Subject: New vehicle for washing solar panels

Hello,

Solar park operators keep asking us for a vehicle that washes ground-mounted panels. One driver on board should be able to clean row after row. We are a small steel fabrication shop and build to order, about 30 a year. Each machine goes to a different park, so wear parts must be ordinary trade items.

The tables measure 3.6 m up the slope and tilt at 30 degrees. Their lower edge is 0.8 m above the gravel and faces the aisle. The aisle is 3.2 m wide. It may climb 15 per cent and lean 5 degrees to either side. We want at least 1 km of finished row an hour, and 2 km/h when moving between rows.

The vehicle carries its own water. It should put at least 10 litres a minute on the glass and wash for 100 minutes on one filling. Nothing rigid on the part that reaches over the table may come within 200 mm of the glass. If its drive or supply fails, that part must stay where it is.

The gravel is soft after rain, so mean ground pressure with a full water supply must stay under 60 kPa. Our trailer takes 4.5 t, with the water drained. Summers reach 35 °C and the sites are dusty.

Two limits on our side: we have no moulds or casting patterns, and our gantry mill takes work up to 3 m long.

Please send us a proposal.

Kind regards

The designer's answer:

**What the table and the gravel ask**

A 3.6 m slope at 30° puts the table's upper edge at 0.8 + 1.8 = 2.6 m. The middle of the glass lies about 3.4 m from the aisle's driving line. The washing head must reach that far, lie at the table's angle and follow uneven ground.

The machine weighs 3.7 t dry (an estimate). With 1.5 t of water and a driver it is 5.3 t, or 52 kN. The arm is the worst load. I allow 370 kg for the head, 40 kg for water in its bristles, 145 kg for the outer arm and 130 kg for the inner one.

**One pass with a long brush**

A 1.2 m brush would need three passes, so the machine would have to wash at 3 km/h to finish 1 km of row an hour. A roller as long as the slope finishes the row in one pass. Sixteen bought bristle modules of 249 mm give 3.98 m, about 0.19 m over at each edge of the table.

**Tracks, not tyres**

Four tyres with contact patches of 300 x 250 mm would press 52 kN / 0.3 m² = 173 kPa. Two rubber tracks 300 mm wide and 1785 mm between wheel centres give 52 / 1.07 = 49 kPa.

Each travel drive gives 2.4 kN m rated and 3 kN m peak on a 184 mm pitch radius, so the pair pulls 26 kN rated. A 15 % climb with 10 % rolling drag asks 13 kN. Turning on the spot at a friction of 0.7 asks about 14 kN of one track, against a peak of 16.3 kN. Two 80 x 160 x 5 cross tubes take the bending from the tracks.

**An arm with two links and a slew**

A single rigid boom ties height to distance, so it can't suit both the table and the ground. A telescope frees them, but its slides would run in dust and its hoses would need a reel. I use a boom of 1.45 m and a jib of 2.55 m, with a tilting head. A slewing drive squares the head to the row when the tracks wander.

- **Boom.** At full lean the arm asks nearly 20 kN m. The 90/50 cylinder pulls 4398 mm² x 18 MPa = 79 kN on a 303 mm arm there, which is 24 kN m.
- **Jib.** It asks about 13 kN m. The 70 mm bore pushes 69 kN. Its shortest arm, 226 mm, still gives 15.6 kN m.
- **Tilt.** With all its weight put at the roller's axis, the head at 30° asks 410 x 9.81 x 0.318 = 1.3 kN m. The cylinder holds it by pulling, with up to 25.4 kN on 139 mm, or 3.5 kN m. At the end of the range I estimate 2.2 kN m against 1.6.
- **Slew.** On a 15 % climb at full reach the arm's weight asks about 3 kN m. The drive is rated at 4.

About 20 kN m also reaches the column's flange. The most loaded of twelve M16 bolts on a 400 mm circle then sees 4 x 20 / (12 x 0.4) = 17 kN.

The boom is two 12 mm S355 side plates, 90 mm apart, with 8 mm webs. The jib is two folded 6 mm channels welded into a 128 x 150 box. Where its cheeks end, the head's weight bends it with about 8 kN m, or 57 MPa. Pins are hardened 42CrMo4 in greased bronze bushes.

**Keeping hard parts off the glass**

The brush is 800 mm across. The lowest rigid parts are the sensors' splash shrouds, 141 mm below the roller's axis and so about 258 mm above the bristle tips. Four ultrasonic sensors near the hood's corners are to let the controller hold height and tilt. On short brackets, 0.12 m in from the hood's ends, the upper and lower pairs would stand 3.87 m apart, and a 3.6 m table couldn't lie under both. The brackets therefore reach 0.4 m in. The pairs stand 3.31 m apart, with about 0.15 m of glass beyond each.

The core is a 194 x 3 tube and sags less than 1 mm under roller and water. The front 90 mm of the motor and the whole coupling sit inside its low end. Outside, motor and coupling would add some 0.3 m to the head. The motor turns the roller through a coupling and a 35 mm stainless shaft in its own bearing. The hub slides on a hexagon, so the roller can push the shaft endways only with the friction of that fit. At 24 l/min the 160 cm³ motor runs at 150 rpm.

**Water as cargo and counterweight**

Ten nozzles of 1.2 l/min spray 12 l/min from whichever bar leads. The two end nozzles stand over the table's edges and lose half of theirs, so about 10.8 l/min reach the glass. The tank holds about 1.49 m³, of which 0.12 m³ lies too low to draw. The rest lasts 1370 / 12 = 114 minutes.

A plain box beside the cab has only about 0.9 x 0.9 m of deck, so 1.5 m³ would stand 1.85 m high. The tank wraps round the cab instead, and its centre lies about 0.2 m to the side away from the table. This counterweight is gone when the tank is empty, so the track gauge and the machine's own weight must then hold the arm. A baffle and an arched tie split the tank into three cells, each with a manhole, so that a man can weld and line the inside.

**Power, oil and heat**

A 47 kW diesel drives a triple gear pump: 14 cm³ for the tracks, 11 for the brush, 8 for boom and water pump. At 2200 rpm the tracks get 31 l/min, which gives 1.19 km/h. For transfers the brush's oil joins them, and at 2500 rpm the machine does 2.4 km/h. I estimate 57 to 73 °C in the oil on a 35 °C day. Engine, pumps, valves, cylinders, drives, tracks and bearings are all bought.

**Holding still when something fails**

A counterbalance valve is flanged to each cylinder, so a burst hose can't drop the arm. The slew's worm is self-locking and the travel drives have spring brakes. Three stop buttons and the key switch drop the main relay, which centres every spool.

**Hoses through a turning joint**

Eight oil lines, one water line and the cables pass the slew's centre in a rotary union with a slip ring, so nothing twists. Six hoses pass through a shelf on the column. Four of them hang in loops that the boom takes up as it leans, and arch over the knuckle to the jib. The other two feed the jib's cylinder.

**What the shop can make**

At 30 a year, laser-cut plate, folded sheet and sawn tube suit the work, with turned bosses. The 3.2 m deck is too long for the mill. I therefore weld the middle of the deck first, face the slew seat on it, and weld the rest round it. Boom and jib fit the mill, and their bosses are bored after welding.

**Order of assembly and service**

The undercarriage comes first, then the deck, slewing drive, rotary union and column. Power pack, tanks and cab follow. The hoses under the engine covers are laid before those go on. Boom, jib and head come next, and last the arm's own hoses. For new bristles, the roller comes out, its screwed end cap comes off, and the modules slide along two keys.

**Check against the brief**

- Row finished per hour: not shown yet. While washing it is 1.19 km, or 1.07 if, at a guess, a tenth of the oil leaks past pump and motors. At 1.07 km/h, 114 minutes of washing leave only 8 for turning and refilling, so the average over a shift is to be tested. Before release the filling time must be worked out, and the tracks' pump enlarged if those 8 minutes are too short. Transfers: 2.4 km/h, or 2.2 with that leakage, against 2, so the leakage must be measured first.
- Table: met on the left, not shown yet on the right. The roller covers 3.6 m at 30° with the driving line 1.8 m from the lower edge. That is for a table on the left. On the way back the next one lies on the right. The slew turns that far, but the column stands 0.235 m left of centre and the water then lies on the table's side, so reach, clearance and tipping there are still to be worked out.
- Aisle: met. From table edge to exhaust tip is 2.77 m, of 3.2 m.
- Water: met on level ground, about 10.8 l/min on the glass for 114 minutes. On a 15 % slope with the outlet uphill, about 0.15 m³ more stays behind. That leaves roughly 100 minutes, to be tested.
- Rigid parts: missed on a 15 % climb if the tables stand level along the row, otherwise to be tested. The 258 mm holds with the bristles just touching and the head parallel to the glass. Pressing them in takes from it, and so does pitch along the row, by 12 mm a degree, which no joint of the arm levels out. The 58 mm to spare is gone at under 5°. A 15 % climb is 8.5°, so beside a table that stands level along the row the need is missed, and the head must get a levelling joint. Whether your tables follow the ground is a question still open to you. If they do, the depth of pressing and the pitch from ruts must be worked out.
- Ground pressure: met, 49 kPa mean. With the head out, the near track carries about two thirds, near 65 kPa.
- Dry mass: 3.7 t estimated, to be weighed.
- Climb: met, 26 kN of rated pull against 13. Side lean: to be tested. I estimate tipping at about 17° with an empty tank and full reach.
- Failed drive or supply: met for a burst hose or a stopped engine, by the valves, worm and brakes. A leaking piston seal can still let a cylinder creep. Before release each cylinder must therefore pass a drift test under load with the engine stopped, repeated at each yearly service because seals wear. Missed for a head that is parked or worked on: before release it must get stands that carry it. Where they take hold of it outside the brush, and how wide their feet must be on soft gravel, is still to be worked out.
- Heat at 35 °C: to be tested. Dust: the cab's blower has a filter, to be tested.
- Trade wear parts: met for bristles, tracks, bearings and seals; missed for the arm's pins and bushes and the brush's hexagon shaft and hub, which are made in the shop. Before release catalogue pins and flanged bushes must replace the first, with their lengths and grease ways still to be checked, and a bought splined shaft and hub, still to be matched to the drive's bearing, coupling and seal, the second.

Known weak spots:

- From the washing position, about 36° of slew, 38° of boom or 9° of jib alone brings the head against the carrier, so the controller must prevent it.
- The head's cheeks have no dowels and must be lined up on their pins before the bolts are tightened.
- One hose can come near the brush in part of the arm's range, and four cables still lack a grommet or gland. Before release the hose must get a guide that keeps it off the bristles over the whole range, or it may wear through and burst, and the cables their grommets or glands, since a chafed one can short and burn. Where the guide must sit, and which grommet or gland suits each cable, is still to be worked out. The model still has the shop-made pins, bushes, hexagon shaft and hub, and it lacks the head's stands, the hose's guide and the cables' grommets or glands.

design.py (build123d, millimetres) builds the pieces and their assembly, and ends with product, the parts list, where each made piece names the folder of its shop programs. Its other words: bodies: what moves as one, the first standing still; joins: how the copies of a body hold; joints: a tree, each at 0 in the pose drawn; stops: copies that meet at the end of a range; loops: pins that close a linkage; couples: gears, screws, belts and cables; rolls: how it runs on the floor; cables: drawn only; order: each copy with the way it comes from, and how far; show: about six seconds of the product at work; along: threaded on before the wire is fixed; carries: the load of its use; yearly: how many are made in a year; spec: the ratings, loads, sizes and flows of such a product; drives: what moves each axis; tools: tool points with their payload. Part 1 of 6:

FILE: design.py
"""Tracked solar panel washer: a rubber-track carrier with cab and water tank, a slewing two-part boom and a hooded roller brush."""

import math
from contextlib import contextmanager

from build123d import *


LEFT, RIGHT, REAR, FRONT, DOWN, UP = (-1, 0, 0), (1, 0, 0), (0, -1, 0), (0, 1, 0), (0, 0, -1), (0, 0, 1)
SIDES = (-1, 1)
PITCH = {3: 0.5, 4: 0.7, 6: 1, 8: 1.25, 10: 1.5, 12: 1.75, 14: 2, 16: 2}  # ISO coarse threads
CLEAR = {3: 3.2, 4: 4.5, 6: 6.6, 8: 9, 10: 11, 12: 13.5, 14: 15.5, 16: 17.5}
BEND = 1.5  # inside radius of every bend, in thicknesses
PLATE = 12  # lugs, cheeks and pads
SKIN = 2.5  # engine covers


def polar(radius, angle, centre=(0, 0)):
    return centre[0] + radius * math.cos(math.radians(angle)), centre[1] + radius * math.sin(math.radians(angle))


def circle_of(radius, count, start=0, centre=(0, 0)):
    return [polar(radius, start + 360 * k / count, centre) for k in range(count)]


def grid(xs, ys):
    return [(x, y) for x in xs for y in ys]


# ---- Tracks: 300 x 52.5 x 90 belts; outlines are (y, z)
TRACK_X, TRACK_W, AXLE_Z = 690, 300, 240
LINK_PITCH, LINKS, TEETH = 52.5, 90, 22
BELT_IN, BELT_OUT, HORN = 178, 212, 25
IDLER_Y = 340
WHEELBASE = (LINKS - TEETH) * LINK_PITCH / 2
SPROCKET_Y = IDLER_Y + WHEELBASE
SPROCKET_T = 25
ROLLER_R = 60
ROLLER_Z = AXLE_Z - BELT_IN + ROLLER_R
ROLLERS_Y = [630 + 300 * k for k in range(5)]
FRAME_IN, FRAME_T = 190, 10
FRAME_OUT = FRAME_IN / 2 + FRAME_T
FRAME_Y, FRAME_Z = (245, 1900), (90, 350)
FRAME_TOP_Y, FRAME_TOP_Z, FRAME_TOP_T = 540, 336, 8
YOKE_H, YOKE_BACK, GUIDE = 70, 225, (300, 30)  # idler yoke and its guide bars
BULKHEAD_Y = 1080
TENSIONER_EARS = [(-80, 0), (80, 0)]
RECOIL = (128, 28, 37, 8)  # the recoil spring's outside, wire, pitch and coils. Its 36 kN pass twice the track's peak pull of 16.3 kN
GREASE_SLOT = (1146, AXLE_Z - 14)
GUARD_Y, GUARD_Z, GUARD_T = (245, 1885), 226, 4
GUARD_SECTION = [(108, -135), (190, -103), (190, 103), (108, 135)]
GUARD_NOTCH, GUARD_TAB = (54, 75), 85  # the lips and the end are cut back, so that the belt clears them by 15 with the idler 30 in
GUARD_BOLTS = grid((690, 1690), (GUARD_Z - 46, GUARD_Z + 46))
SPACER_L, SPACER_THREAD = GUARD_SECTION[1][0] - GUARD_T - FRAME_OUT, 25
DRIVE_PILOT, DRIVE_BOLTS = 165, circle_of(100, 8, 22.5)  # travel drive, frame side
MOTOR_ROOT, MOTOR_NOSE, MOTOR_RIB = (-365, 86), (56, 68, 70), 80  # the motor plate's upper corners, from the sprocket's axis, and its ribs' depth
MOTOR_SPAN = math.dist(MOTOR_ROOT, MOTOR_NOSE[:2])
MOTOR_TAPER = math.degrees(math.asin((MOTOR_NOSE[1] - MOTOR_ROOT[1]) / MOTOR_SPAN) + math.asin(MOTOR_NOSE[2] / MOTOR_SPAN))
HUB_PILOT, HUB_BOLTS = 200, circle_of(116, 8, 22.5)  # travel drive, sprocket side

# ---- Chassis and deck
DECK_W, DECK_L, DECK_Z, FLOOR_T = 1800, 3200, 680, 10
RAIL = (60, 120, 4)
RAIL_Z = DECK_Z - FLOOR_T - RAIL[1]
MEMBERS_Y = (400, 800, 1380, 1700, 2450)
STRINGER_OFF = 210  # under the slewing ring
STEP_Y, STEP_Z, STEP_T = (2740, 3060), 330, 8  # under the way into the cab
FLOORS_Y, FLOOR_INSET = (6, 800, 1700, 3194), 6
SILL, SILL_X, SILL_Y = (80, 160, 5), 415, (22, 3000)
SILL_TOP = RAIL_Z - 2 * PLATE
SILL_Z = SILL_TOP - SILL[1] / 2
LEGS_Y = (780, 1700)
MOUNTS = grid((-SILL_X, SILL_X), MEMBERS_Y[::2])
MOUNT_SIZE, MOUNT_BOLTS = (170, 130), [(-64, -45), (64, 45)]
SKIRT_T, SKIRT_LOW, SILL_CAP_T = 4, 365, 10
SKIRT_BOLTS_Z = (445, 500)
JAW_Z, JAW_T = (560, 636), 10

# ---- Engine bay
HOOD_X, HOOD_Y, HOOD_H, HOOD_CHAMFER = (-270, 890), (8, 775), 770, 110
HOOD_PLAN = [(HOOD_X[0], HOOD_Y[1]), (HOOD_X[0], HOOD_Y[0] + HOOD_CHAMFER), (HOOD_X[0] + HOOD_CHAMFER, HOOD_Y[0]),
             (HOOD_X[1] - HOOD_CHAMFER, HOOD_Y[0]), (HOOD_X[1], HOOD_Y[0] + HOOD_CHAMFER), (HOOD_X[1], HOOD_Y[1])]
HOOD_TOP = DECK_Z + HOOD_H
LOUVRES_Z = [120 + 60 * k for k in range(9)]
ARCH = (40, 40, 3)
ARCH_Y = HOOD_Y[1] + ARCH[0] / 2
COVER_X, COVER_Y = (80, 884), (HOOD_Y[1] + ARCH[0], 1690)
COVER_DOOR_Y, COVER_DOOR_Z, COVER_LAP = (865, 1645), (715, 1415), 25
COVER_WINDOW = (1250, 1520, 1195, 1375)
HATCH_X, HATCH_Y, HATCH_LAP = (-230, 850), (130, 676), 36  # over the batteries, the radiator cap and the oil filler
HATCH_SCREWS = grid((HATCH_X[0] + 15, sum(HATCH_X) / 2, HATCH_X[1] - 15), (HATCH_Y[0] + 15, HATCH_Y[1] - 15))
HATCH_GRIPS = grid((HATCH_X[0] + 100, HATCH_X[1] - 100), [sum(HATCH_Y) / 2])
FOOT, FOOT_REACH = (86, 50, 6), 70
HOOD_FEET_Y, COVER_FEET_Y = (200, 560), (950, 1550)
ENGINE = (540, 880, 940)  # the crank axis at the flywheel housing's face
ENGINE_FEET = grid((-230, 230), (-580, -160))
BUFFER_D, BUFFER_H, BUFFER_STUD = 75, 50, 37
SUMP_DRAIN, SUMP_WAY_D = (495, 600), 70  # the engine's oil runs out between sill and track
PUMP_PILOT, PUMP_BOLTS = 101.6, [(-73, 0), (73, 0)]  # SAE B two-bolt pad
RADIATOR, RADIATOR_SIZE, RADIATOR_FOOT, RADIATOR_BOLTS = (540, 112), (516, 645), (596, 7), [(-280, 0), (280, 0)]
SHROUD_BORE = 440  # 21 clear of the blades, since the engine sways on its mounts and the shroud does not
AIR_BAFFLE_Y, AIR_GAP = 127, 3  # shuts the hood round the radiator: the fan draws only through the 0.15 m2 of slots behind it
BATTERY, BATTERY_AT, STRAP_T, TRAY_T = (175, 242, 190), (46, 300), 3, 8  # two EN 50342 L2 cases
STRAP_BOLTS, BATTERY_OFF = [(-206, 0), (206, 0)], 92
VALVE_BANK, VALVE_BOLTS, SECTION_W = (-220, 1620), grid((-290, 274), (-35, 35)), 46
STACK = ["right track", "left track", "brush inlet", "brush", "boom inlet", "lift", "tilt", "jib", "water", "slew"]  # from the tracks' inlet to the outlet
STACK_X = {name: ((len(STACK) - 1) / 2 - k) * SECTION_W for k, name in enumerate(STACK)}
SECTIONS = [name for name in STACK if not name.endswith("inlet")]
STACK_HALF = len(STACK) * SECTION_W / 2
BANK_X, BANK_OUTLET, BANK_TOP = (-STACK_HALF - 40, STACK_HALF + 24), (-250, -30), 134
COILS_Y, PORTS_Z, PORT_FACE = (-32, 32), (40, 90), -71  # the coils stand on top and the work ports face the hose slot, so nothing faces the water tank
HOSE_SLOT = (-162, 1450, 420, 76)
WATER_PUMP, WATER_PUMP_BOLTS = (340, 1360), [(-90, -62), (90, 62)]
SOFTENER, SOFTENER_SIZE, SOFTENER_BOLTS = (660, 1500), (257, 660), circle_of(156, 2, -20)
EXHAUST_D, EXHAUST_WALL, EXHAUST_BEND = 50, 2, 75  # 7 kPa of back pressure at full power
EXHAUST_AT, SILENCER_X, SILENCER_Z, SILENCER_D = (420, 735), (500, 805), 1540, 105
SILENCER_BOLTS = [(590, ARCH_Y), (710, ARCH_Y)]
TAIL_FOOT, TIP_SLOPE, SLASH_X = (865, SILENCER_Z), 40, 968  # the tip is cut off upright, so that it sheds rain
TAIL_BEND = polar(152, 72, TAIL_FOOT)
TAILPIPE = [(750, SILENCER_Z), TAIL_FOOT, TAIL_BEND, polar(100, TIP_SLOPE, TAIL_BEND)]
STAY_BOLT, STAY_W, STAY_T = (835, ARCH_Y), 24, 3
SOCKET_Z, BAND_W = (360, 400), 24  # the slit socket on the engine's bellows, above the crank axis; its stepped clamp grips so much of the socket, and as much of the pipe
COOLER_X, COOLER_Y, COOLER_Z, COOLER_T = (-878, -310), 50, (705, 1120), 2
COOLER_AT = (sum(COOLER_X) / 2, COOLER_Y + COOLER_T)
COOLER_SCREWS, COOLER_BOLTS = grid((-165, 165), (COOLER_Z[0] + 20, COOLER_Z[1] - 22)), [(-220, 172), (220, 172)]
FUSE_BOX, FUSE_BOLTS = (735, 1170), [(-85, 0), (85, 0)]  # just inside the cover door
REAR_WAYS = RETURN_HOLE, DRAIN_HOLE, ENGINE_HOLE, THROTTLE_HOLE = (-330, 500), (-330, 570), (100, 520), (778, 620)  # hose and cable ways in the floor
GOVERNOR_Z = 144  # its lever, above the crank axis
MIDDLE_WAYS = COIL_HOLE, FEED_HOLE = (-570, 1590), (735, 1300)
HARNESS_HOLE = (-158, 2900)
LEAD_D, PANEL_WAY_D, WAY_D, HARNESS_D = 10, 25, 44, 90
RIVET_HOLE, RIVET_HEAD = {6: 9, 8: 11}, 1.5  # blind rivet nuts: the hole for each thread, and the head that the part stands on

# ---- Tanks
TANK_T, BASE_T, LID_T = 3, 6, 8
OIL_AT, OIL_TANK, OIL_BOLTS = (-655, 545), (410, 430, 565), [(-145, -242), (135, -242), (232, -65), (232, 195)]  # 95 l
RETURN_FILTER, FILTER_EAR, OIL_FILLER = (5, -115), 60, (-120, 120)
FUEL_AT, FUEL_TANK, FUEL_BOLTS = (-697, 970), (360, 360, 680), [(-115, 207), (115, 207), (207, -110)]  # 85 l
FUEL_FILLER, FUEL_PICKUP, FUEL_RETURN, OIL_DRAINS, DIP_D = (-30, 60), (110, -110), (110, -70), [(165, -25), (165, 10)], 10
FILTER_EAR_T = 8
FILTER_SCREWS = circle_of(FILTER_EAR, 2, 0, RETURN_FILTER)
NECK_D = 60
FILTER_DEPTH, OIL_BAFFLE = 510, (40, 400)  # the filter's tube ends 63 over the floor; the place and height of the baffle between it and the strainer
SUCTION_AT, HEAT_SWITCH_AT = (115, 104), (115, 214)  # in the oil tank's right wall; the oil stands 375 over the strainer and 305 over the pump's inlet
SUCTION_SOCKET, SUCTION_THREAD, SUCTION_HOSE, STRAINER_OUT = (100, 35), (87.9, 2.309), 64, 80  # G 3, ISO 228; the hose's bore is 50
HAND_HOLE, HAND_HOLE_AT, SIGHT_GLASS = (200, 8), (40, 165), (-110, 480)  # opening and bolts, and places in the oil tank's left wall
MANHOLE, RING_W, HOLE_COVER_T = (500, 400), 35, 4  # oval
MANHOLE_ENDS = [(side * (MANHOLE[0] - MANHOLE[1]) / 2, 0) for side in SIDES]
MANHOLE_BOLTS = [polar((MANHOLE[1] + RING_W) / 2, 22.5 * k - 90 * side, end) for side, end in zip(SIDES, MANHOLE_ENDS) for k in range(9)]
HAND_HOLE_BOLTS = circle_of((HAND_HOLE[0] + RING_W) / 2, HAND_HOLE[1], 180 / HAND_HOLE[1])
SOCKET, SOCKET_THREAD, SOCKET_WAY_D = (32, 22), 22, 50  # weld-on sockets M22 x 1.5, and their ways through the deck
OIL_DRAIN, FUEL_DRAIN, FUEL_FLOAT, WATER_DRAIN, WATER_FLOAT = (-490, 520), (-555, 880), (-600, 1050), (270, 2600), (200, 1810)
WATER_X, WATER_Y, WATER_TOP, WATER_FLOOR_T = (-845, 886), (1704, 3106), 1655, 4  # 1500 l
WATER_Z = DECK_Z + WATER_FLOOR_T
WATER_STEP = (-25, 2210)  # the corner that the cab stands in, with 28 to sway on its mounts
WATER_SHOULDER, WATER_EAVE = 190, 1385
WATER_SHELL = [(WATER_X[1], WATER_Z), (WATER_X[1], WATER_EAVE), (WATER_SHOULDER, WATER_TOP), (WATER_STEP[0] + TANK_T, WATER_TOP)]
WATER_BOLTS = [(-700, 1655), (540, 1655), (120, 3123), (700, 3123)]
WATER_OUTLET, WATER_FILLER = (300, 725), (70, 2850)
FUEL_LOW, WATER_LOW = 756, 810  # where the floats switch. The water pump draws air from 755 down, so its warning leaves 90 l, or 7 minutes of spray
TIE_H, TIE_ARCH = 800, (400, 600)  # a man crawls through the arch
STIFFENER, STIFFENER_H, EAVE_STIFFENER_H, STIFFENERS_X = (50, 6), 850, 680, (-435, 430)  # no wall spans more than 510
EYES, EAVE_EYE, EYE_T = [(150, 1790), (150, 3020), (-790, 2150)], (800, WATER_STEP[1]), 8
OUTLET_D, OUTLET_L, OUTLET_THREAD = 42, 35, (33.25, 2.309)  # G 1, ISO 228
WATER_SLOPE = math.degrees(math.atan2(WATER_TOP - WATER_EAVE, WATER_X[1] - WATER_SHOULDER))
CELLS_Y = ((WATER_Y[0] + WATER_STEP[1]) / 2, (WATER_STEP[1] + WATER_Y[1]) / 2)
WING_MANHOLE, SLOPE_MANHOLES = (STIFFENERS_X[0], CELLS_Y[0]), grid([(WATER_SHOULDER + WATER_X[1]) / 2], CELLS_Y)  # one over the middle of each of the three cells

# ---- Cab
CAB_X, CAB_Y, CAB_TOP, CAB_WAIST, CAB_FLOOR_T = (-835, -55), (2240, 3140), 2455, 1670, 6
CAB_W, CAB_L = CAB_X[1] - CAB_X[0], CAB_Y[1] - CAB_Y[0]
CAB_AT = (sum(CAB_X) / 2, sum(CAB_Y) / 2)
CAB_Z = DECK_Z + BUFFER_H + CAB_FLOOR_T
POST = (60, 60, 3)
CAB_BOLTS = grid((CAB_X[0] + 110, CAB_X[1] - 110), (CAB_Y[0] + 110, CAB_Y[1] - 110))
MOUNT_SPIGOT, REBOUND_H = 40, 26  # of the cab's captive mounts
GRAB_D, GRAB_BEND, GRAB_RAIL = 20, 30, [(0, 0), (0, 75), (380, 75), (380, 0)]
POST_RAIL, DASH_GRAB_X, HAMMER_Y = (CAB_Y[0] + 20, 1280), -745, 2900
PANE_H, PANE_T, PANE_Z, GASKET_T, GASKET_W = 675, 5, 2018, 3, 40
END_PANE_W, SIDE_PANE_W = CAB_W - 80, CAB_L - 80
PANEL_T, DOOR_T, WINDOW_T, TONGUE_T, SEAT_BOX_T = 2, 3, 3, 5, 3
CAB_DOOR_Y, CAB_DOOR_Z, DOOR_PANE_Y = (2280, 3090), (745, 2365), 2715
STILES_Y, STILE_Z = (2395, 3040), (790, 2320)
CAB_HINGES_Z, COVER_HINGES_Z = (900, 1580), (830, 1300)
HINGE_OFF, HINGE_GAP = 13, 14  # the hinge's axis from the frame's face and from the door's edge
CAB_LATCH, COVER_LATCH = (2344, 1640), (1594, 1065)
SLAM_SCREWS, SLAM_STROKE = [(0, -34), (0, 34)], 14
TONGUE_Z, KEEPER_Z = -18, -17.5  # from the door's outer face; 0.5 of play
KEEPER_T, KEEPER_RAMP, KEEPER_REACH = 10, (15, 5), 22  # the ramps draw in a door that is 5 ajar; from the cover latch's axis to its keeper
SEAT_AT, SEAT_BOX, SEAT_BOLTS = (CAB_AT[0], 2580), (430, 380, 370), grid((-140, 140), (-130, 130))
SEAT_WINDOW = (-130, 130, 80, 270, 40)  # in the seat box's ends, for a hand and a ratchet
THROTTLE_Y, THROTTLE_PIVOT, THROTTLE_TAIL, THROTTLE_RANGE = 2990, (0, -56), (24, -110, 10), (-35, 10)  # idle to 2500 rpm; it stands at the 2200 of washing
STICKS = [(-278, 215), (278, 215)]
CONSOLE_PIVOT, CONSOLE_W, CONSOLE_FOLD = (-236, -180, 305), 84, 80  # folded up, the left console leaves 570 of the doorway
CONSOLE_STICK = (STICKS[0][1] - CONSOLE_PIVOT[1], 35, -CONSOLE_W / 2)
CONTROL_AT, BOX, BOX_EARS = (-145, 2680), (130, 220, 44), [(0, -140), (0, 140)]
GLANDS_X, GLAND_Z = (-34, 0, 34), 26
BOARD, BOARD_Z, BOARD_HOLES = (104, 180, 1.6), 10, grid((-47, 47), (-85, 0, 85))
PLUGS = {1: (19, 68), 2: (-38, 60), 3: (-19, 68), 4: (0, 68), 5: (38, 68), 6: (-17, -68), 7: (34, -68)}
LID_SCREWS = grid((-58, 58), (-103, 103))
EARS = [(-22, 0), (22, 0)]  # the two screws of a lamp, display or beacon arm
HEADER_Z = CAB_TOP - RAIL[1] / 2
LAMPS_X, LAMP_LEAD = (CAB_X[0] + 105, CAB_X[1] - 105), 18
BEACON, BEACON_DROP, BEACON_ARM_T = (25, 3030), 35, 4
ROOF_LAMP, ROOF_LAMP_LEAD = (-140, 2950), 32
BLOWER, BLOWER_SCREWS = (CAB_AT[0] - 20, 1058), grid((-118, 118), (-135, 135))  # on the front panel, over its vents
BLOWER_WAY = (BLOWER[0] + 90, BLOWER[1] - 210)
DISPLAY_X = -250
INNER_STOP, OUTER_STOP, STOP_SCREWS = (-620, 1560), (-720, 1400), [(-20, -27), (20, 27)]  # on the front panel
STOP_WAY = (OUTER_STOP[0], OUTER_STOP[1] - 110)
HOOD_STOP = (700, 780)  # in the hood's right wall

# ---- Boom. Each link's outlines are in its own plane: x along the link, y across it
SLEW, SEAT_T, SLEW_H, FLANGE_T, NOSE_T = (-235, 1090), 23, 110, 23, 20
SEAT_D, SLEW_BORE, FACING = 548, 220, 2  # seat and flange are 25 plate, faced flat to 0.1 after welding
SLEW_PILOT, PILOT_H, PILOT_PLAY = 250, 3, 0.1  # the drive's two spigots
SWIVEL_HEAD, SWIVEL_BOLTS = (180, 90, 10), grid((-60, 60), (-128, 128))  # the rotary union in the ring's centre
SWIVEL_STEM, SWIVEL_WAY, SWIVEL_HEAD_Z = 100, (200, 116, 16), (26, 128)  # its stem stands 8 free in the column's flange
TORQUE_PIN, TORQUE_PIN_D, TORQUE_SLOT, FORK_GAP = (74, 0), 20, (44, 20.3), 4  # one pin in a radial slot turns the head, which so floats off the slew's axis
CHEEK_WINDOW = (-105, 105, 22, 132, 25)  # the head's ports look out through it
PORT_THREAD, ADAPTOR_L = (16.66, 1.337), 55  # G 3/8, ISO 228. The hose nuts stand outside the cheeks, 44 apart
SLEW_RANGE, HOUSING_T = (-10, 190), 22
STOP_ANGLE, STOP_HALF, STOP_R, STOP_POST_R = 323, 7, (228, 248), 312  # the nose that the column's ears meet
SLEW_BOLTS, RING_BOLTS = [polar(250, 150 + 240 * k / 9) for k in range(10)], circle_of(200, 12, 15)
COLUMN_Z = DECK_Z + SEAT_T + SLEW_H + FLANGE_T
BOOM_PIVOT, LIFT_BASE = (-375, 1455), (-90, 1625)
COLUMN_HALF, COLUMN_WEB_TOP, COLUMN_WEB_T = 160, 1330, 8
SHELF_Z, SHELF_T, UNION_Y = 1512, 8, 950
UNIONS_X = [-360 + 52 * k for k in range(6)]
BOOM_ANGLE, JIB_ANGLE, HEAD_ANGLE = 81, 9, -30
BOOM_IN, BOOM_HALF, BOOM_WEB_T, BOOM_WEB_END = 90, 75, 8, 1270
BOOM_OUT = BOOM_IN / 2 + PLATE
KNUCKLE, LIFT_LUG, JIB_BASE = (1440, 150), (990, -150), (420, 125)
BOOM_CLAMPS = [(720, 0), (1190, 0)]
HOOP_D, HOOP_BEND, HOOP = 8, 12, [(1260, -69), (1260, -110), (1205, -210), (1170, -210), (1170, -69)]  # the wire hoop on the boom's back
PAD_T, BOOM_SENSOR, JIB_SENSOR, CAMERA = 8, (330, -10), (-250, 100), (-700, 95)  # on the far sides
JIB_W, JIB_T, JIB_X, JIB_Y = 128, 6, (-2610, -95), (55, 205)
JIB_MID, DOUBLER_T = sum(JIB_Y) / 2, 8
JIB_LUG, TILT_BASE, ROCKER_PIVOT, HEAD_PIVOT = (-310, -25), (-960, 275), (-2360, JIB_MID), (-2550, JIB_MID)
JIB_SLOT, JIB_SLOT_X = (140, 54), -2130  # where the head's hoses come out
CHEEK_CLAMP, JIB_CLAMP = (-510, 110), (-1020, 120)
TILT_IN, THIN = 72, 10  # between the tilt lugs; the thickness of the linkage's plates
ROCKER_L, ROCKER_ANGLE, ROCKER_BOW, ROCKER_W, TIE_D = 375, 140, 45, 70, 25
FORK_IN = 144  # between the rockers, and between the head's cheeks
BIG_PIN, SMALL_PIN, PIN_HEAD, KEEPER = 40, 30, 6, 10  # the keeper screw stands this far outside the pin
BIG_BOSS, SMALL_BOSS, BUSH_WALL, BUSH_FLANGE, BUSH_GRIP, END_PLAY = 70, 56, 5, 3, 0.07, 1
LINK_BOSS_L, LINK_Z = 43, 45
# cylinders: bore, rod, tube, from the base pin to the gland, closed length, stroke, pin, width of base eye and rod eye.
# A stop tube in each ends its stroke within a degree of its joint's range.
LIFT_CYLINDER = (90, 50, 105, 660, 765, 330, BIG_PIN, JIB_W - END_PLAY, BOOM_IN - END_PLAY)
JIB_CYLINDER = (70, 40, 84, 670, 780, 405, BIG_PIN, BOOM_IN - END_PLAY, JIB_W - END_PLAY)
TILT_CYLINDER = (55, 35, 65, 925, 1420, 320, SMALL_PIN, TILT_IN - END_PLAY, 50)  # run out, it buckles at 79 kN; its holding valve gives way at 22.6
VALVE_SCREWS = [(-22, 0), (22, 0)]

# ---- Head: x down the slope, y up from the brush's axis, z toward the engine end
HOOD_HALF, HEAD_HOOD_T, RIB_T, RIB_W = 2050, 2, 6, 40  # the hood is two panels long
HEAD_LUG, LINK_LUG = (-25, 680), (-263, 575)
SPINE, SPINE_Y = (120, 80, 5), 450
CANOPY_R, CANOPY_HALF, CANOPY_EDGE = 390, 460, -60
CANOPY_CENTRE = (CANOPY_HALF - CANOPY_R, SPINE_Y - CANOPY_R)
CANOPY = [(CANOPY_HALF, CANOPY_EDGE), (CANOPY_HALF, SPINE_Y)]
RIBS_X = (21, 1025.5, 2030)
CLIP_Y = -15
JOINER_D, JOINER_ENDS = 21, (90, 170)  # a hose joiner's ferrules, and its ends above the boom's top clamp
FEED_HOSE, P_CLIP, P_CLIPS_X = 12, (16, 1.2, 17), (-RIBS_X[1], -RIBS_X[0])  # the clips that hold it on the hood: width, thickness, and from screw to hose
CANOPY_SCREWS = [((CANOPY_HALF, CLIP_Y), 0), *[(polar(CANOPY_R, angle, CANOPY_CENTRE), angle) for angle in (32, 76)]]  # place and slope; the first holds the spray bar too
END_T, ARM_W, ARM_T, ARM_RIB_T, BRACKET_T = 3, 130, 15, 6, 8
ARM_X = HOOD_HALF + END_T
ARM_OUT = ARM_X + ARM_T
CHEEK_BOLTS = [(x, 493) for x in (-270, -80, 110, 300)]
BRUSH_D, MODULES, MODULE_L, TUFTS = 800, 16, 249, 24
CORE_D, CORE_WALL, CORE_HALF, DISC_T = 194, 3, 1995, 10
DISC_PLAY, DISC_LEAD, SEAM_NOTCH = 0.4, 2, (12, 4)  # each disc is turned to the bore of its own tube, as measured, and notched for the tube's seam
DISC_D, DISC_BLANK = CORE_D - 2 * CORE_WALL - DISC_PLAY, 192  # the blank suits a tube that is 1% large
RING_SLIT = 8  # the ring is sprung to the tube before it is welded
CORE_KEY, CAP_D, CAP_T, CAP_SCREWS = (8, 10), 220, 6, circle_of(62, 3)  # the modules slide on over two opposite keys, between a welded ring and a screwed cap
MODULE_PLAY, KEY_WELD = 3, 3  # takes the tube's 1%; the leg of the keys' stitch welds
MODULES_END = MODULES * MODULE_L - CORE_HALF  # the stack starts at the cap
CORE_RING_T = CORE_HALF - MODULES_END
STUB_D, STUB_PLAY, STUB_SEAT, STUB_BAR, STUB_THREAD = 40, 0.02, 48.5, 45, 24
RING_Z, RING_L = 2, 49.2  # the inner ring of the UCF208
STUB_X, STUB_DISCS_X = (-ARM_OUT - RING_Z - STUB_SEAT, -1825), (-CORE_HALF, -1845)
BEARING_BOLTS, GRUBS, GRUB_Z = grid((-51, 51), (-51, 51)), [polar(STUB_D / 2 + 8, turn) for turn in (30, 150)], 41.2  # UCF208
CAN_D, CAN_WALL, CAN_X, CAN_BOLTS = 159, 4, 1905, circle_of(102, 4, 45)
REGISTER, REGISTER_PLAY, BORING_STOCK = (153, 4), 0.3, 2  # the can's two discs sit in counterbores, and are bored in line after welding
MOTOR_PILOT, MOTOR_BOLTS, MOTOR_SHAFT, MOTOR_KEY, KEY_DEPTH = 82.55, [(-53.2, 0), (53.2, 0)], 32, 10, 3.3  # SAE A two-bolt flange
HUB_D, HUB_X, HUB_DISCS_X = 70, (1575, 1695), (1590, 1668)
HEX, HEX_PLAY, HEX_BORE = 30, 0.15, 30  # the hub slides 8 each way on a hexagon, in grease; the flats bear 30 MPa at 300 N m
SEAL_LIP, PLUG_PRESS = 34, 0.2  # the lip's bore when free; the oversize of seal and plug
HUB_SEAL, HUB_RELIEF, HUB_PLUG = (47, 7), (36, 33), (40, 7)  # counterbores, across and deep: a lip seal and a relief at the mouth, a cup plug at the far end
SHAFT_D, SHAFT_X, KEY_X, KEY, KEY_SEAT = 35, (1592, 1822), 1797, (45, 10, 8), 5  # the roller's drive shaft, with a DIN 6885 key for the coupling
NECK_X, SHAFT_NECK, SHAFT_LEAD = 1670, (29, 2, 8), 3  # the flats run out in a neck, whose cone leads the seal on: its diameter, its floor and each cone's length
LANTERN_X, COUPLING_D, COUPLING_X, COUPLING_HUB, COUPLING_GRUB = 1762, 80, (1772, 1884), 56, 11
DRIVE_BEARING_BOLTS, DRIVE_GRUBS, DRIVE_GRUB_Z, DRIVE_RING_L = circle_of(55, 4, 45), [polar(SHAFT_D / 2 + 8, turn) for turn in (60, 180)], 36.5, 42.9  # UCFC207
BEARING_SPIGOT, SPIGOT_PLAY, DRIVE_FLANGE, DRIVE_RING_Z = (90, 8), 0.02, (135, 9), -6.4  # the bearing's and the motor's spigots sit in bores of H7
SPRAY_D, SPRAY_WALL, SPRAY_AT, SPRAY_HALF = 18, 1.5, (477, -45), HOOD_HALF + 60
NOZZLES_X = [-1800 + 400 * k for k in range(10)]
SPRAY_FEEDS_X = (-930, 930)
ORIFICE, FEED_BORE = 1.1, 7  # ISO 10625 size 03 tips: 1.2 l/min at 3 bar, so a bar takes 720 l/h
SENSOR_D, SENSOR_Y, SENSOR_AT = 30, 5, (-400, 680)  # near the hood's four corners, 200 outside the fans of spray and 147 inside the table's edges
SHROUD_Z = -BRACKET_T - 5  # the splash shroud is screwed up against the sensor's nut
WATER_VALVE_X, JUNCTION_X, SPINE_CLAMPS_X = -1560, -1100, (750, 1600)


# ---- Ways of building
def outline(points):
    """A face whose edge runs counter-clockwise through corners (x, y) and round circles (x, y, r); a negative r is a hollow."""
    ring, runs = [(*p, 0)[:3] for p in points], []
    for (ax, ay, ar), (bx, by, br) in zip(ring, ring[1:] + ring[:1]):
        heading = math.atan2(by - ay, bx - ax) + math.asin((ar - br) / math.hypot(bx - ax, by - ay))
        sin, cos = math.sin(heading), math.cos(heading)
        runs.append(((ax + ar * sin, ay - ar * cos), (bx + br * sin, by - br * cos), (cos, sin)))
    with BuildSketch() as face:
        with BuildLine():
            for (start, end, way), (after, _, _) in zip(runs, runs[1:] + runs[:1]):
                Line(start, end)
                if math.dist(end, after) > 1e-6:
                    TangentArc(end, after, tangent=way)
        make_face()
    return face.sketch


def rect(x0, x1, y0, y1, r=0):
    return [(x0 + r, y0 + r, r), (x1 - r, y0 + r, r), (x1 - r, y1 - r, r), (x0 + r, y1 - r, r)]


def centred(w, h, r=0):
    return rect(-w / 2, w / 2, -h / 2, h / 2, r)


def holes(d, points, mode=Mode.SUBTRACT):
    with Locations(*points):
        Circle(d / 2, mode=mode)


def slots(length, width, angle, points, mode=Mode.SUBTRACT):
    with Locations(*points):
        SlotOverall(length, width, rotation=angle, mode=mode)


def plate(t, edge, *drilled, slotted=(), windows=()):
    """A flat piece from z = 0 to t. edge: an outline's points, or a diameter; drilled: (d, points); slotted: (length, width, angle, points)."""
    with BuildPart() as piece:
        with BuildSketch():
            add(outline(edge)) if isinstance(edge, list) else Circle(edge / 2)
            for window in windows:
                add(outline(window), mode=Mode.SUBTRACT)
            for d, points in drilled:
                holes(d, points)
            for row in slotted:
                slots(*row)
        extrude(amount=t)
    return piece.part


def bent(points, t, z0, z1, rolled=0):
    """Sheet folded along a row of corners, or rolled there to an inside radius, with its thickness on their left, from z0 to z1."""
    inside = rolled or BEND * t
    headings = [math.atan2(b[1] - a[1], b[0] - a[0]) for a, b in zip(points, points[1:])]
    beside = lambda p, heading, d: (p[0] - d * math.sin(heading), p[1] + d * math.cos(heading))
    out, back = [points[0]], [beside(points[0], headings[0], t)]
    for corner, a, b in zip(points[1:], headings, headings[1:]):
        turn = math.remainder(b - a, math.tau)
        r = inside + t if turn > 0 else -inside
        centre = beside(corner, a + turn / 2, r / math.cos(turn / 2))
        out.append((*centre, r))
        back.append((*centre, t - r))
    with BuildPart() as piece:
        with BuildSketch(Plane.XY.offset(z0)):
            add(outline([*out, points[-1], beside(points[-1], headings[-1], t), *back[::-1]]))
        extrude(amount=z1 - z0)
    return piece.part


def panel(points, k):
    """The plane of a folded sheet's k-th face: x along it from its first corner, y along the bends, z away from the metal."""
    (ax, ay), (bx, by) = points[k], points[k + 1]
    return Plane((ax, ay, 0), x_dir=(bx - ax, by - ay, 0), z_dir=(by - ay, ax - bx, 0))


def pan(w, h, t, depth, bottom=True):
    """A face w x h on z = 0 with its edges folded toward +z, on four sides or on three."""
    relief = (BEND + 1) * t + 0.5
    low = [(-h / 2, depth), (-h / 2, 0)] if bottom else [(-h / 2, 0)]
    with BuildPart() as piece:
        add(Plane.XZ * bent([(-w / 2, depth), (-w / 2, 0), (w / 2, 0), (w / 2, depth)], t, relief - h / 2, h / 2 - relief * bottom))
        add(Plane.YZ * bent([*low, (h / 2, 0), (h / 2, depth)], t, relief - w / 2, w / 2 - relief))
    return piece.part


def hollow_section(size, length, mitres=(0, 0), *drilled):
    """Rectangular tube (w, h, wall) along z. A mitre of 45 degrees shortens the +x side; drilled: (d, face, points) through one wall."""
    w, h, wall = size
    with BuildPart() as piece:
        with BuildSketch():
            RectangleRounded(w, h, 2 * wall)
            RectangleRounded(w - 2 * wall, h - 2 * wall, wall, mode=Mode.SUBTRACT)
        extrude(amount=length)
        for mitred, z, way in zip(mitres, (0, length), (1, -1)):
            if mitred:
                split(bisect_by=Plane((-w / 2, 0, z), z_dir=(-1, 0, way)))
        for d, face, points in drilled:
            for point in points:
                bore(d, point, Vector(point) - Vector(face) * (wall + 1))
    return piece.part


def pipe(d, wall, length):
    with BuildPart() as piece:
        with BuildSketch():
            Circle(d / 2)
            Circle(d / 2 - wall, mode=Mode.SUBTRACT)
        extrude(amount=length)
    return piece.part


def bent_rod(points, d, radius, wall=0):
    """Rod, or pipe with that wall, bent through corners (x, y)."""
    with BuildPart() as piece:
        with BuildLine() as path:
            FilletPolyline(*points, radius=radius)
        with BuildSketch(Plane(path.line @ 0, z_dir=path.line % 0)):
            Circle(d / 2)
            if wall:
                Circle(d / 2 - wall, mode=Mode.SUBTRACT)
        sweep()
    return piece.part


def turned(*profile):
    """A piece turned about z from corners (radius, z)."""
    with BuildPart() as piece:
        with BuildSketch(Plane.XZ):
            Polygon(*profile, align=None)
        revolve(axis=Axis.Z)
    return piece.part


def sleeve(d, inside, length, c=1):
    """A turned ring from z = 0, with a lead-in at both ends, inside and outside."""
    r, b = d / 2, inside / 2
    return turned((b + c, 0), (r - c, 0), (r, c), (r, length - c), (r - c, length), (b + c, length), (b, length - c), (b, c))


def peg(d, length, c=1):
    return turned((0, 0), (d / 2 - c, 0), (d / 2, c), (d / 2, length - c), (d / 2 - c, length), (0, length))


def block(x0, x1, y0, y1, z0, z1, r=0, mode=Mode.ADD):
    box = Solid.make_box(x1 - x0, y1 - y0, z1 - z0, Plane((x0, y0, z0)))
    add(box.fillet(r, box.edges()) if r else box, mode=mode)


def barrel(d, a, b, mode=Mode.ADD):
    axis = Vector(b) - Vector(a)
    add(Solid.make_cylinder(d / 2, axis.length, Plane(a, z_dir=axis)), mode=mode)


def bore(d, a, b):
    barrel(d, a, b, Mode.SUBTRACT)


def barrels(d, points, z0, z1, mode=Mode.ADD):
    add([Solid.make_cylinder(d / 2, z1 - z0, Plane((x, y, z0))) for x, y in points], mode=mode)


def bores(d, points, z0, z1):
    barrels(d, points, z0, z1, Mode.SUBTRACT)


def prism(points, z0, z1, plane=Plane.XY, mode=Mode.ADD):
    add(Solid.extrude((plane.offset(z0) * outline(points)).face(), plane.z_dir * (z1 - z0)), mode=mode)


def hexagon(flats, z0, z1):
    prism(circle_of(flats / math.sqrt(3), 6, 30), z0, z1)


def sector(r0, r1, a0, a1, z0, z1, mode=Mode.ADD, place=Pos()):
    add(place * Pos(0, 0, z0) * Rot(0, 0, a0) * Solid.make_cylinder(r1, z1 - z0, angle=a1 - a0).cut(Solid.make_cylinder(r0, z1 - z0)), mode=mode)


def moved(points, by):
    return [(x + by[0], y + by[1]) for x, y in points]


def pin_holes(d, *seats):
    """For each seat (centre, angle): the pin's hole, and beside it the tapped one of its keeper screw."""
    return (d, [centre for centre, _ in seats]), (8, [polar(d / 2 + KEEPER, angle, centre) for centre, angle in seats])


def link_plane(origin, angle):
    return Location(Plane((origin[0], SLEW[1], origin[1]), x_dir=(math.cos(math.radians(angle)), 0, math.sin(math.radians(angle))), z_dir=REAR))


def spot(frame, x, y, z=0):
    return tuple((frame * Pos(x, y, z)).position)


def in_plane(frame, point):
    return spot(frame, *point)[::2]


def between(a, b):
    return link_plane(a, math.degrees(math.atan2(b[1] - a[1], b[0] - a[0])))


COLUMN = link_plane((0, 0), 0)
BOOM = link_plane(BOOM_PIVOT, BOOM_ANGLE)
JIB = link_plane(in_plane(BOOM, KNUCKLE), JIB_ANGLE)
HEAD = link_plane(in_plane(JIB, HEAD_PIVOT), HEAD_ANGLE) * Pos(-HEAD_LUG[0], -HEAD_LUG[1])
ROCKER = link_plane(in_plane(JIB, ROCKER_PIVOT), JIB_ANGLE + ROCKER_ANGLE)
ROCKER_TIP = in_plane(ROCKER, (ROCKER_L, 0))
LINK, LINK_L = between(in_plane(HEAD, LINK_LUG), ROCKER_TIP), math.dist(in_plane(HEAD, LINK_LUG), ROCKER_TIP)
# each pin's seat in its fork, and the side on which its keeper screw stands
COLUMN_SEATS = [(BOOM_PIVOT, -90), (LIFT_BASE, 180)]
BOOM_SEATS = [(LIFT_LUG, 90), (JIB_BASE, -90)]
JIB_SEATS = [((0, 0), 150), (JIB_LUG, 90)]
TILT_SEATS = [(TILT_BASE, -30)]
ROCKER_SEATS = [((0, 0), -25), ((ROCKER_L, 0), 205)]
HEAD_SEATS = [(HEAD_LUG, -90), (LINK_LUG, -30)]
ROCKER_TIE = (ROCKER_L / 2 - 15, 1 - ROCKER_BOW)


# ---- Undercarriage
def make_sill():
    return hollow_section(SILL, SILL_Y[1] - SILL_Y[0])


def make_cross_tube():
    return hollow_section(SILL, 2 * SILL_X - SILL[0])


def make_sill_cap():
    return plate(SILL_CAP_T, centred(*SILL[:2], 10), (10, [(0, z - SILL_Z) for z in SKIRT_BOLTS_Z]))


def make_leg():
    sill, low, frame = SILL_X + SILL[0] / 2, SILL_TOP - SILL[1], TRACK_X - FRAME_OUT
    return plate(PLATE, [(290, low), (frame - 55, 160), (frame, 160), (frame, 340), (sill + 70, low), (sill + 70, SILL_TOP - 40), (sill, SILL_TOP - 10), (sill, low)])


def make_mount_plate():
    return plate(PLATE, centred(*MOUNT_SIZE, 12), (CLEAR[12], MOUNT_BOLTS))


def make_frame_side():
    (y0, y1), (z0, z1) = FRAME_Y, FRAME_Z
    edge = [(y0 + 90, z0), (y1, z0), (y1, z1), (y0 + 90, z1), (y0, z1 - 45), (y0, z0 + 80)]
    return plate(FRAME_T, edge, (CLEAR[16], grid(ROLLERS_Y, [ROLLER_Z])), slotted=[(110, 70, 90, [GREASE_SLOT])])


def make_frame_top():
    return plate(FRAME_TOP_T, rect(-FRAME_IN / 2, FRAME_IN / 2, FRAME_TOP_Y, FRAME_Y[1]))


def make_bulkhead():
    return plate(PLATE, rect(-FRAME_IN / 2, FRAME_IN / 2, -50, FRAME_TOP_Z - AXLE_Z), (36, [(0, 0)]), (CLEAR[12], TENSIONER_EARS))


def make_guide_bar():
    return plate(PLATE, rect(0, GUIDE[0], 0, GUIDE[1], 2))


def make_motor_plate():
    edge = [*[(x, -y, *r) for x, y, *r in (MOTOR_ROOT, MOTOR_NOSE)], MOTOR_NOSE, MOTOR_ROOT]
    return plate(PLATE, edge, (DRIVE_PILOT + 0.4, [(0, 0)]), (CLEAR[14], DRIVE_BOLTS))


def make_motor_rib():
    return plate(PLATE, [(0, 0), (410, 0), (410, 12), (340, MOTOR_RIB), (0, MOTOR_RIB)])


def make_frame_end():
    return plate(PLATE, rect(-FRAME_OUT, FRAME_OUT, ROLLER_Z + ROLLER_R + 8, FRAME_Z[1]))


def make_guard_spacer():
    with BuildPart() as piece:
        add(peg(30, SPACER_L))
        bore(12, (0, 0, SPACER_L), (0, 0, SPACER_L - SPACER_THREAD))
        bore(10.2, (0, 0, SPACER_L), (0, 0, SPACER_L - SPACER_THREAD - 5))
    return piece.part


def make_track_guard():
    with BuildPart() as piece:
        add(bent(GUARD_SECTION, GUARD_T, *GUARD_Y))
        with BuildSketch(panel(GUARD_SECTION, 1)):
            holes(CLEAR[12], [(z - GUARD_Z + GUARD_SECTION[2][1], y) for y, z in GUARD_BOLTS], Mode.ADD)
            slots(100, 60, 0, [(GUARD_SECTION[2][1], GREASE_SLOT[0])], Mode.ADD)
        extrude(amount=-GUARD_T, mode=Mode.SUBTRACT)
        for k, edge in ((0, 0), (2, math.dist(*GUARD_SECTION[:2]))):
            with BuildSketch(panel(GUARD_SECTION, k)):
                with Locations((edge, GUARD_Y[0])):
                    RectangleRounded(2 * GUARD_NOTCH[0], 2 * GUARD_NOTCH[1], 10)
            extrude(amount=-GUARD_T, mode=Mode.SUBTRACT)
    return piece.part


def make_guard_end():
    edge, corner = Vector(GUARD_SECTION[0]), Vector(GUARD_SECTION[1])
    lip = edge + (corner - edge).normalized() * GUARD_NOTCH[0]
    half = [(edge.X, -GUARD_TAB), (lip.X, -GUARD_TAB), (lip.X, lip.Y), GUARD_SECTION[1]]
    return plate(GUARD_T, [*half, *[(x, -y) for x, y in half[::-1]]])


def belt_station(s):
    """The point on the line between the wheels' centres, and the outward angle, after s pitches from the sprocket's underside."""
    half, run, s = TEETH / 2, (LINKS - TEETH) / 2, s % LINKS
    if s < half:
        return (WHEELBASE, 0), -90 + 180 * s / half
    if s < half + run:
        return (WHEELBASE - (s - half) * LINK_PITCH, 0), 90
    if s < 2 * half + run:
        return (0, 0), 90 + 180 * (s - half - run) / half
    return ((s - 2 * half - run) * LINK_PITCH, 0), -90


def belt_row(first, step, shape):
    return [Pos(*centre) * Rot(0, 0, angle) * shape for centre, angle in (belt_station(first + k) for k in range(0, LINKS, step))]


def make_rubber_track():
    tread = outline([(BELT_OUT - 6, -34), (AXLE_Z, -22), (AXLE_Z, 22), (BELT_OUT - 6, 34)])
    horn = outline([(BELT_IN - HORN, -6), (BELT_IN + 2, -13), (BELT_IN + 2, 13), (BELT_IN - HORN, 6)])
    with BuildPart() as belt:
        prism([(0, 0, BELT_OUT), (WHEELBASE, 0, BELT_OUT)], -TRACK_W / 2, TRACK_W / 2)
        prism([(0, 0, BELT_IN), (WHEELBASE, 0, BELT_IN)], -TRACK_W / 2, TRACK_W / 2, mode=Mode.SUBTRACT)
        add([*belt_row(0, 2, Pos(0, 0, 18) * Solid.extrude(tread.face(), (0, 0, TRACK_W / 2 - 18))),
             *belt_row(1, 2, Pos(0, 0, -18) * Solid.extrude(tread.face(), (0, 0, 18 - TRACK_W / 2))),
             *(tooth for z in (-38, 18) for tooth in belt_row(0.5, 1, Pos(0, 0, z) * Solid.extrude(horn.face(), (0, 0, 20))))])
        add(belt_row(0, 1, Solid.make_box(32, 26, 30, Plane((BELT_IN - 4, -13, -15)))), mode=Mode.SUBTRACT)  # pockets between the steel cores
    return belt.part


def make_sprocket():
    with BuildPart() as wheel:
        with BuildSketch():
            Circle(BELT_IN - 0.05)
            with PolarLocations(BELT_IN, TEETH, -90):
                Polygon((-2, -11), (21, -5), (21, 5), (-2, 11), align=None)
            holes(HUB_PILOT + 0.1, [(0, 0)])
            holes(CLEAR[14], HUB_BOLTS)
        extrude(amount=SPROCKET_T / 2, both=True)
    return wheel.part


def make_travel_motor():
    with BuildPart() as motor:
        barrel(236, (0, 0, -FRAME_OUT), (0, 0, -80))
        barrel(DRIVE_PILOT, (0, 0, -FRAME_OUT), (0, 0, -FRAME_OUT - 14))
        barrel(150, (0, 0, -FRAME_OUT), (0, 0, -195))
        block(-58, 58, -48, 48, -250, -195, 6)  # counterbalance and brake valve
        barrel(120, (0, 0, -80), (0, 0, 30))  # spindle under the main bearings
        barrels(26, [(-28, 0), (28, 0)], -262, -250)
        bores(14, DRIVE_BOLTS, -FRAME_OUT, -80)
    return motor.part


def make_travel_hub():
    face = -SPROCKET_T / 2
    with BuildPart() as hub:
        add(turned((60.1, -79), (100, -79), (100, face - 25), (132, face - 25), (132, face), (HUB_PILOT / 2, face), (HUB_PILOT / 2, 14),
                   (96, 18), (96, 104), (92, 108), (0, 108), (0, 31), (60.1, 31)))
        bores(14, HUB_BOLTS, face - 25, face)
        bores(14, circle_of(84, 12), 103, 108)  # the cover's screws
        bores(18, circle_of(55, 2, 90), 104, 108)  # oil plugs
    return hub.part


def make_idler_wheel():
    shoulder = BELT_IN - HORN - 3
    half = [(20.05, 52), (45, 52), (48, 14), (shoulder - 18, 12), (shoulder - 14, 42), (shoulder, 42), (shoulder, 16), (BELT_IN - 0.05, 14)]
    return turned(*[(r, -z) for r, z in half], *half[::-1])


def make_idler_yoke():
    reach = FRAME_IN / 2 - 0.5
    with BuildPart() as yoke:
        barrel(40, (0, 0, -reach), (0, 0, reach))
        for z0, z1 in ((-reach, -53), (53, reach)):
            block(-45, YOKE_BACK, -YOKE_H / 2, YOKE_H / 2, z0, z1)
        block(YOKE_BACK - 25, YOKE_BACK, -YOKE_H / 2, YOKE_H / 2, -reach, reach)
        for z, _ in TENSIONER_EARS:
            bore(12, (YOKE_BACK, 0, z), (YOKE_BACK - 20, 0, z))
    return yoke.part

def make_tensioner():
    length = BULKHEAD_Y - IDLER_Y - YOKE_BACK
    r, wire, pitch, count = RECOIL[0] / 2, *RECOIL[1:]
    coils = [(r - dr, 16 + pitch * k + dz) for k in range(count) for dr, dz in ((26, 0), (6, 3), (0, wire / 2), (6, wire - 3), (26, wire))]
    with BuildPart() as unit:
        add(turned((0, 0), (r - 26, 0), *coils, (r, 312), (r, 326), (38, 326), (38, 430), (18, 430), (18, length), (12, length),
                   (12, length + 50), (5, length + 50), (5, length + 68), (0, length + 68)))  # recoil spring, grease cylinder, rod and valve
        prism(centred(186, 60, 16), 0, PLATE)
        prism(centred(186, 60, 16), length - 16, length)
        bores(CLEAR[12], TENSIONER_EARS, 0, PLATE)
        bores(12, TENSIONER_EARS, length - 16, length)
    return unit.part


def make_roller_shell():
    half = [(17.55, 88), (42, 88), (46, 84), (ROLLER_R - 0.05, 84), (ROLLER_R - 0.05, 43), (31, 40)]
    return turned(*[(r, -z) for r, z in half], *half[::-1])


def make_roller_shaft():
    end = FRAME_IN / 2
    return turned((8, -end), (26, -end), (26, -88.5), (17.5, -88.5), (17.5, 88.5), (26, 88.5), (26, end), (8, end), (8, end - 36), (0, end - 36), (0, 36 - end), (8, 36 - end))


# ---- Deck
def make_side_rail():
    return hollow_section(RAIL, DECK_L, (1, 1))


def make_end_rail():
    return hollow_section(RAIL, DECK_W, (1, 1))


def make_cross_member():
    return hollow_section(RAIL, DECK_W - 2 * RAIL[0])


def make_stringer():
    return hollow_section(RAIL, MEMBERS_Y[2] - MEMBERS_Y[1] - RAIL[0])


def make_step():
    return bent([(STEP_Y[0], RAIL_Z), (STEP_Y[0], STEP_Z), (STEP_Y[1], STEP_Z), (STEP_Y[1], RAIL_Z)], STEP_T, 0, RAIL[0] - 12)


def make_mount_pad():
    return plate(PLATE, centred(*MOUNT_SIZE, 12), (12, MOUNT_BOLTS))


def feet(xs, ys):
    return grid((xs[0] + SKIN + FOOT_REACH, xs[1] - SKIN - FOOT_REACH), ys)


def floor_edge(k):
    return rect(FLOOR_INSET - DECK_W / 2, DECK_W / 2 - FLOOR_INSET, FLOORS_Y[k], FLOORS_Y[k + 1])


def make_rear_floor():
    tapped = moved(RADIATOR_BOLTS, RADIATOR) + moved(STRAP_BOLTS, BATTERY_AT) + moved(COOLER_BOLTS, COOLER_AT) + moved(OIL_BOLTS, OIL_AT)
    return plate(FLOOR_T, floor_edge(0), (10, tapped), (CLEAR[12], moved(ENGINE_FEET, ENGINE)), (CLEAR[6], feet(HOOD_X, HOOD_FEET_Y)), (WAY_D, REAR_WAYS),
                 (SUMP_WAY_D, [SUMP_DRAIN]), (SOCKET_WAY_D, [OIL_DRAIN]))


def make_middle_floor():
    tapped = moved(FUEL_BOLTS, FUEL_AT) + moved(VALVE_BOLTS, VALVE_BANK) + moved(WATER_PUMP_BOLTS, WATER_PUMP) + moved(SOFTENER_BOLTS, SOFTENER)
    tapped += moved(FUSE_BOLTS, FUSE_BOX) + moved(SWIVEL_BOLTS, SLEW) + WATER_BOLTS[:2]
    return plate(FLOOR_T, floor_edge(1), (10, tapped), (CLEAR[6], feet(COVER_X, COVER_FEET_Y)), (SLEW_BORE, [SLEW]), (WAY_D, MIDDLE_WAYS),
                 (SOCKET_WAY_D, [FUEL_DRAIN, FUEL_FLOAT]), slotted=[(*HOSE_SLOT[2:], 0, [HOSE_SLOT[:2]])])


def make_front_floor():
    return plate(FLOOR_T, floor_edge(2), (10, WATER_BOLTS[2:]), (MOUNT_SPIGOT + 0.5, CAB_BOLTS), (HARNESS_D, [HARNESS_HOLE]), (SOCKET_WAY_D, [WATER_DRAIN, WATER_FLOAT]))


def grommet(d, length, wall, lip):
    r = d / 2
    return turned((r - wall, -length - 2), (r + lip, -length - 2), (r + lip, -length), (r, -length), (r, 0), (r + lip, 0), (r + lip, 2), (r - wall, 2))


def make_floor_grommet():
    return grommet(WAY_D, FLOOR_T, 3, 3)


def make_harness_grommet():
    return grommet(HARNESS_D, FLOOR_T, 3, 3)


def make_cab_grommet():
    return grommet(HARNESS_D, CAB_FLOOR_T, 3, 3)


def make_panel_grommet():
    return grommet(PANEL_WAY_D, PANEL_T, 3, 3)


def make_lead_grommet():
    return grommet(LEAD_D, RAIL[0], 2, 1)


def make_stop_post():
    return hollow_section(RAIL, COLUMN_Z - FLANGE_T - DECK_Z)


def make_stop_nose():
    near, far, half = STOP_POST_R - RAIL[0] / 2 - 2, STOP_POST_R + RAIL[0] / 2 - 2, RAIL[1] / 2 - 2
    root = near * math.tan(math.radians(STOP_HALF))
    return plate(NOSE_T, [polar(STOP_R[0], -STOP_HALF), (near, -root), (near, -half), (far, -half), (far, half), (near, half), (near, root), polar(STOP_R[0], STOP_HALF)])


def slew_seat_blank():
    return plate(SEAT_T + FACING, SEAT_D, (SLEW_BORE, [(0, 0)]))


def make_slew_seat():
    with BuildPart() as seat:
        add(plate(SEAT_T, SEAT_D, (SLEW_BORE, [(0, 0)]), (16, SLEW_BOLTS)))
        bore(SLEW_PILOT + PILOT_PLAY, (0, 0, SEAT_T), (0, 0, SEAT_T - PILOT_H - 1))
    return seat.part


def make_tow_jaw():
    return plate(JAW_T, [(-115, 0), (0, -38, 34), (115, 0)], (26, [(0, -38)]))


def make_skirt():
    half = [(540, SKIRT_LOW + 30, 30), (715, 425, -70), (DECK_W / 2 - 4, 495), (DECK_W / 2 - 4, RAIL_Z)]
    edge = [*half, *[(-p[0], *p[1:]) for p in half[::-1]]]
    gills = [(140, 16, 90 - side * lean, [(side * x, z)]) for side in SIDES for x, z, lean in ((485, 462, 20), (575, 458, 36))]
    return plate(SKIRT_T, edge, (CLEAR[10], grid((-SILL_X, SILL_X), SKIRT_BOLTS_Z)), slotted=gills)


# ---- Engine covers
def make_arch_post():
    return hollow_section(ARCH, HOOD_H, (0, 1))


def make_arch_top():
    return hollow_section(ARCH, HOOD_X[1] - HOOD_X[0], (1, 1), (RIVET_HOLE[8], LEFT, [(-ARCH[0] / 2, 0, x - HOOD_X[0]) for x, _ in (*SILENCER_BOLTS, STAY_BOLT)]))


def make_arch_panel():
    return plate(SKIN, rect(HOOD_X[0] + ARCH[0], COVER_X[0], DECK_Z, HOOD_TOP - ARCH[0]))


def make_hood_wall():
    face_w, facet_w = HOOD_X[1] - HOOD_X[0] - 2 * HOOD_CHAMFER, HOOD_CHAMFER * math.sqrt(2)
    eave, rise, mid = HOOD_H - HOOD_CHAMFER - 4, HOOD_CHAMFER - 4, face_w / 2
    with BuildPart() as wall:
        add(bent(HOOD_PLAN, SKIN, 0, HOOD_H - SKIN))
        block(HOOD_X[0], HOOD_X[1], 0, HOOD_PLAN[1][1] + 3, eave + rise, HOOD_H, mode=Mode.SUBTRACT)
        block(HOOD_PLAN[2][0] - 1, HOOD_PLAN[3][0] + 1, 0, 30, eave, HOOD_H, mode=Mode.SUBTRACT)
        for k, high, low, angle in ((1, 4, facet_w - 4, 35), (3, facet_w - 4, 4, -35)):  # the mitres under the lid, and the corners' louvres
            with BuildSketch(panel(HOOD_PLAN, k)):
                Polygon((high, eave + rise), (low, eave), (low + math.copysign(6, low - high), eave), (low + math.copysign(6, low - high), HOOD_H), (high, HOOD_H), align=None)
                slots(105, 20, angle, grid([facet_w / 2], LOUVRES_Z), Mode.ADD)
            extrude(amount=-2 * SKIN, mode=Mode.SUBTRACT)
        with BuildSketch(panel(HOOD_PLAN, 2)):
            slots(120, 22, 20, grid((mid - 378, mid + 378), LOUVRES_Z), Mode.ADD)
            slots(170, 18, 0, grid((mid - 133, mid + 133), (157, 220, 468, 532)), Mode.ADD)
            slots(140, 18, 90, grid((mid - 244, mid - 172, mid + 172, mid + 244), [345]), Mode.ADD)
            slots(140, 22, 65, [(mid + dx, 345) for dx in (-75, -25, 25, 75)], Mode.ADD)
        extrude(amount=-SKIN, mode=Mode.SUBTRACT)
        with BuildSketch(panel(HOOD_PLAN, 4)):
            slots(150, 20, 20, grid((200, 420), LOUVRES_Z), Mode.ADD)
            holes(22.5, [(HOOD_STOP[0] - HOOD_PLAN[4][1], HOOD_STOP[1] - DECK_Z)], Mode.ADD)
        extrude(amount=-SKIN, mode=Mode.SUBTRACT)
        with BuildSketch(panel(HOOD_PLAN, 0)):
            add(outline(rect(35, 175, -30, 260, 20)))  # hose way
        extrude(amount=-SKIN, mode=Mode.SUBTRACT)
    return wall.part


def make_hood_lid():
    section = [(HOOD_Y[1], HOOD_TOP), (HOOD_Y[0] + HOOD_CHAMFER, HOOD_TOP), (HOOD_Y[0] - 1.8, HOOD_TOP - HOOD_CHAMFER - 1.8)]
    slope = math.dist(*section[1:])
    with BuildPart() as lid:
        add(bent(section, SKIN, *HOOD_X))
        with BuildSketch(panel(section, 1)):
            for x, way in zip(HOOD_X, (1, -1)):
                Polygon(*[(4, x), (slope, x), (slope, x + way * HOOD_CHAMFER)][::way], align=None)
            slots(80, 18, 0, [(slope / 2, sum(HOOD_X) / 2 + 36 * k) for k in range(-8, 9)], Mode.ADD)
        extrude(amount=-SKIN, mode=Mode.SUBTRACT)
        bore(EXHAUST_D + 14, (EXHAUST_AT[1], HOOD_TOP, EXHAUST_AT[0]), (EXHAUST_AT[1], HOOD_TOP - SKIN, EXHAUST_AT[0]))
        with BuildSketch(Plane((0, HOOD_TOP, 0), x_dir=UP, z_dir=FRONT)):
            add(outline(rect(HATCH_X[0] + HATCH_LAP, HATCH_X[1] - HATCH_LAP, HATCH_Y[0] + HATCH_LAP, HATCH_Y[1] - HATCH_LAP, 30)))
            holes(RIVET_HOLE[6], HATCH_SCREWS, Mode.ADD)
        extrude(amount=-SKIN, mode=Mode.SUBTRACT)
    return lid.part


def make_hatch():
    return plate(SKIN, rect(*HATCH_X, *HATCH_Y, 20), (CLEAR[6], HATCH_SCREWS), slotted=[(130, 40, 90, HATCH_GRIPS)])


def make_air_baffle():
    steps = [(w / 2 + AIR_GAP, DECK_Z + h + AIR_GAP) for w, h in (RADIATOR_FOOT, RADIATOR_SIZE)]
    half = [(steps[0][0], DECK_Z), steps[0], (steps[1][0], steps[0][1]), steps[1]]
    window = [(RADIATOR[0] - x, z) for x, z in half] + [(RADIATOR[0] + x, z) for x, z in half[::-1]]
    x0, x1, top = HOOD_X[0] + SKIN, HOOD_X[1] - SKIN, HOOD_TOP - SKIN
    return plate(SKIN, [(x0, DECK_Z), *window, (x1, DECK_Z), (x1, top), (x0, top)])
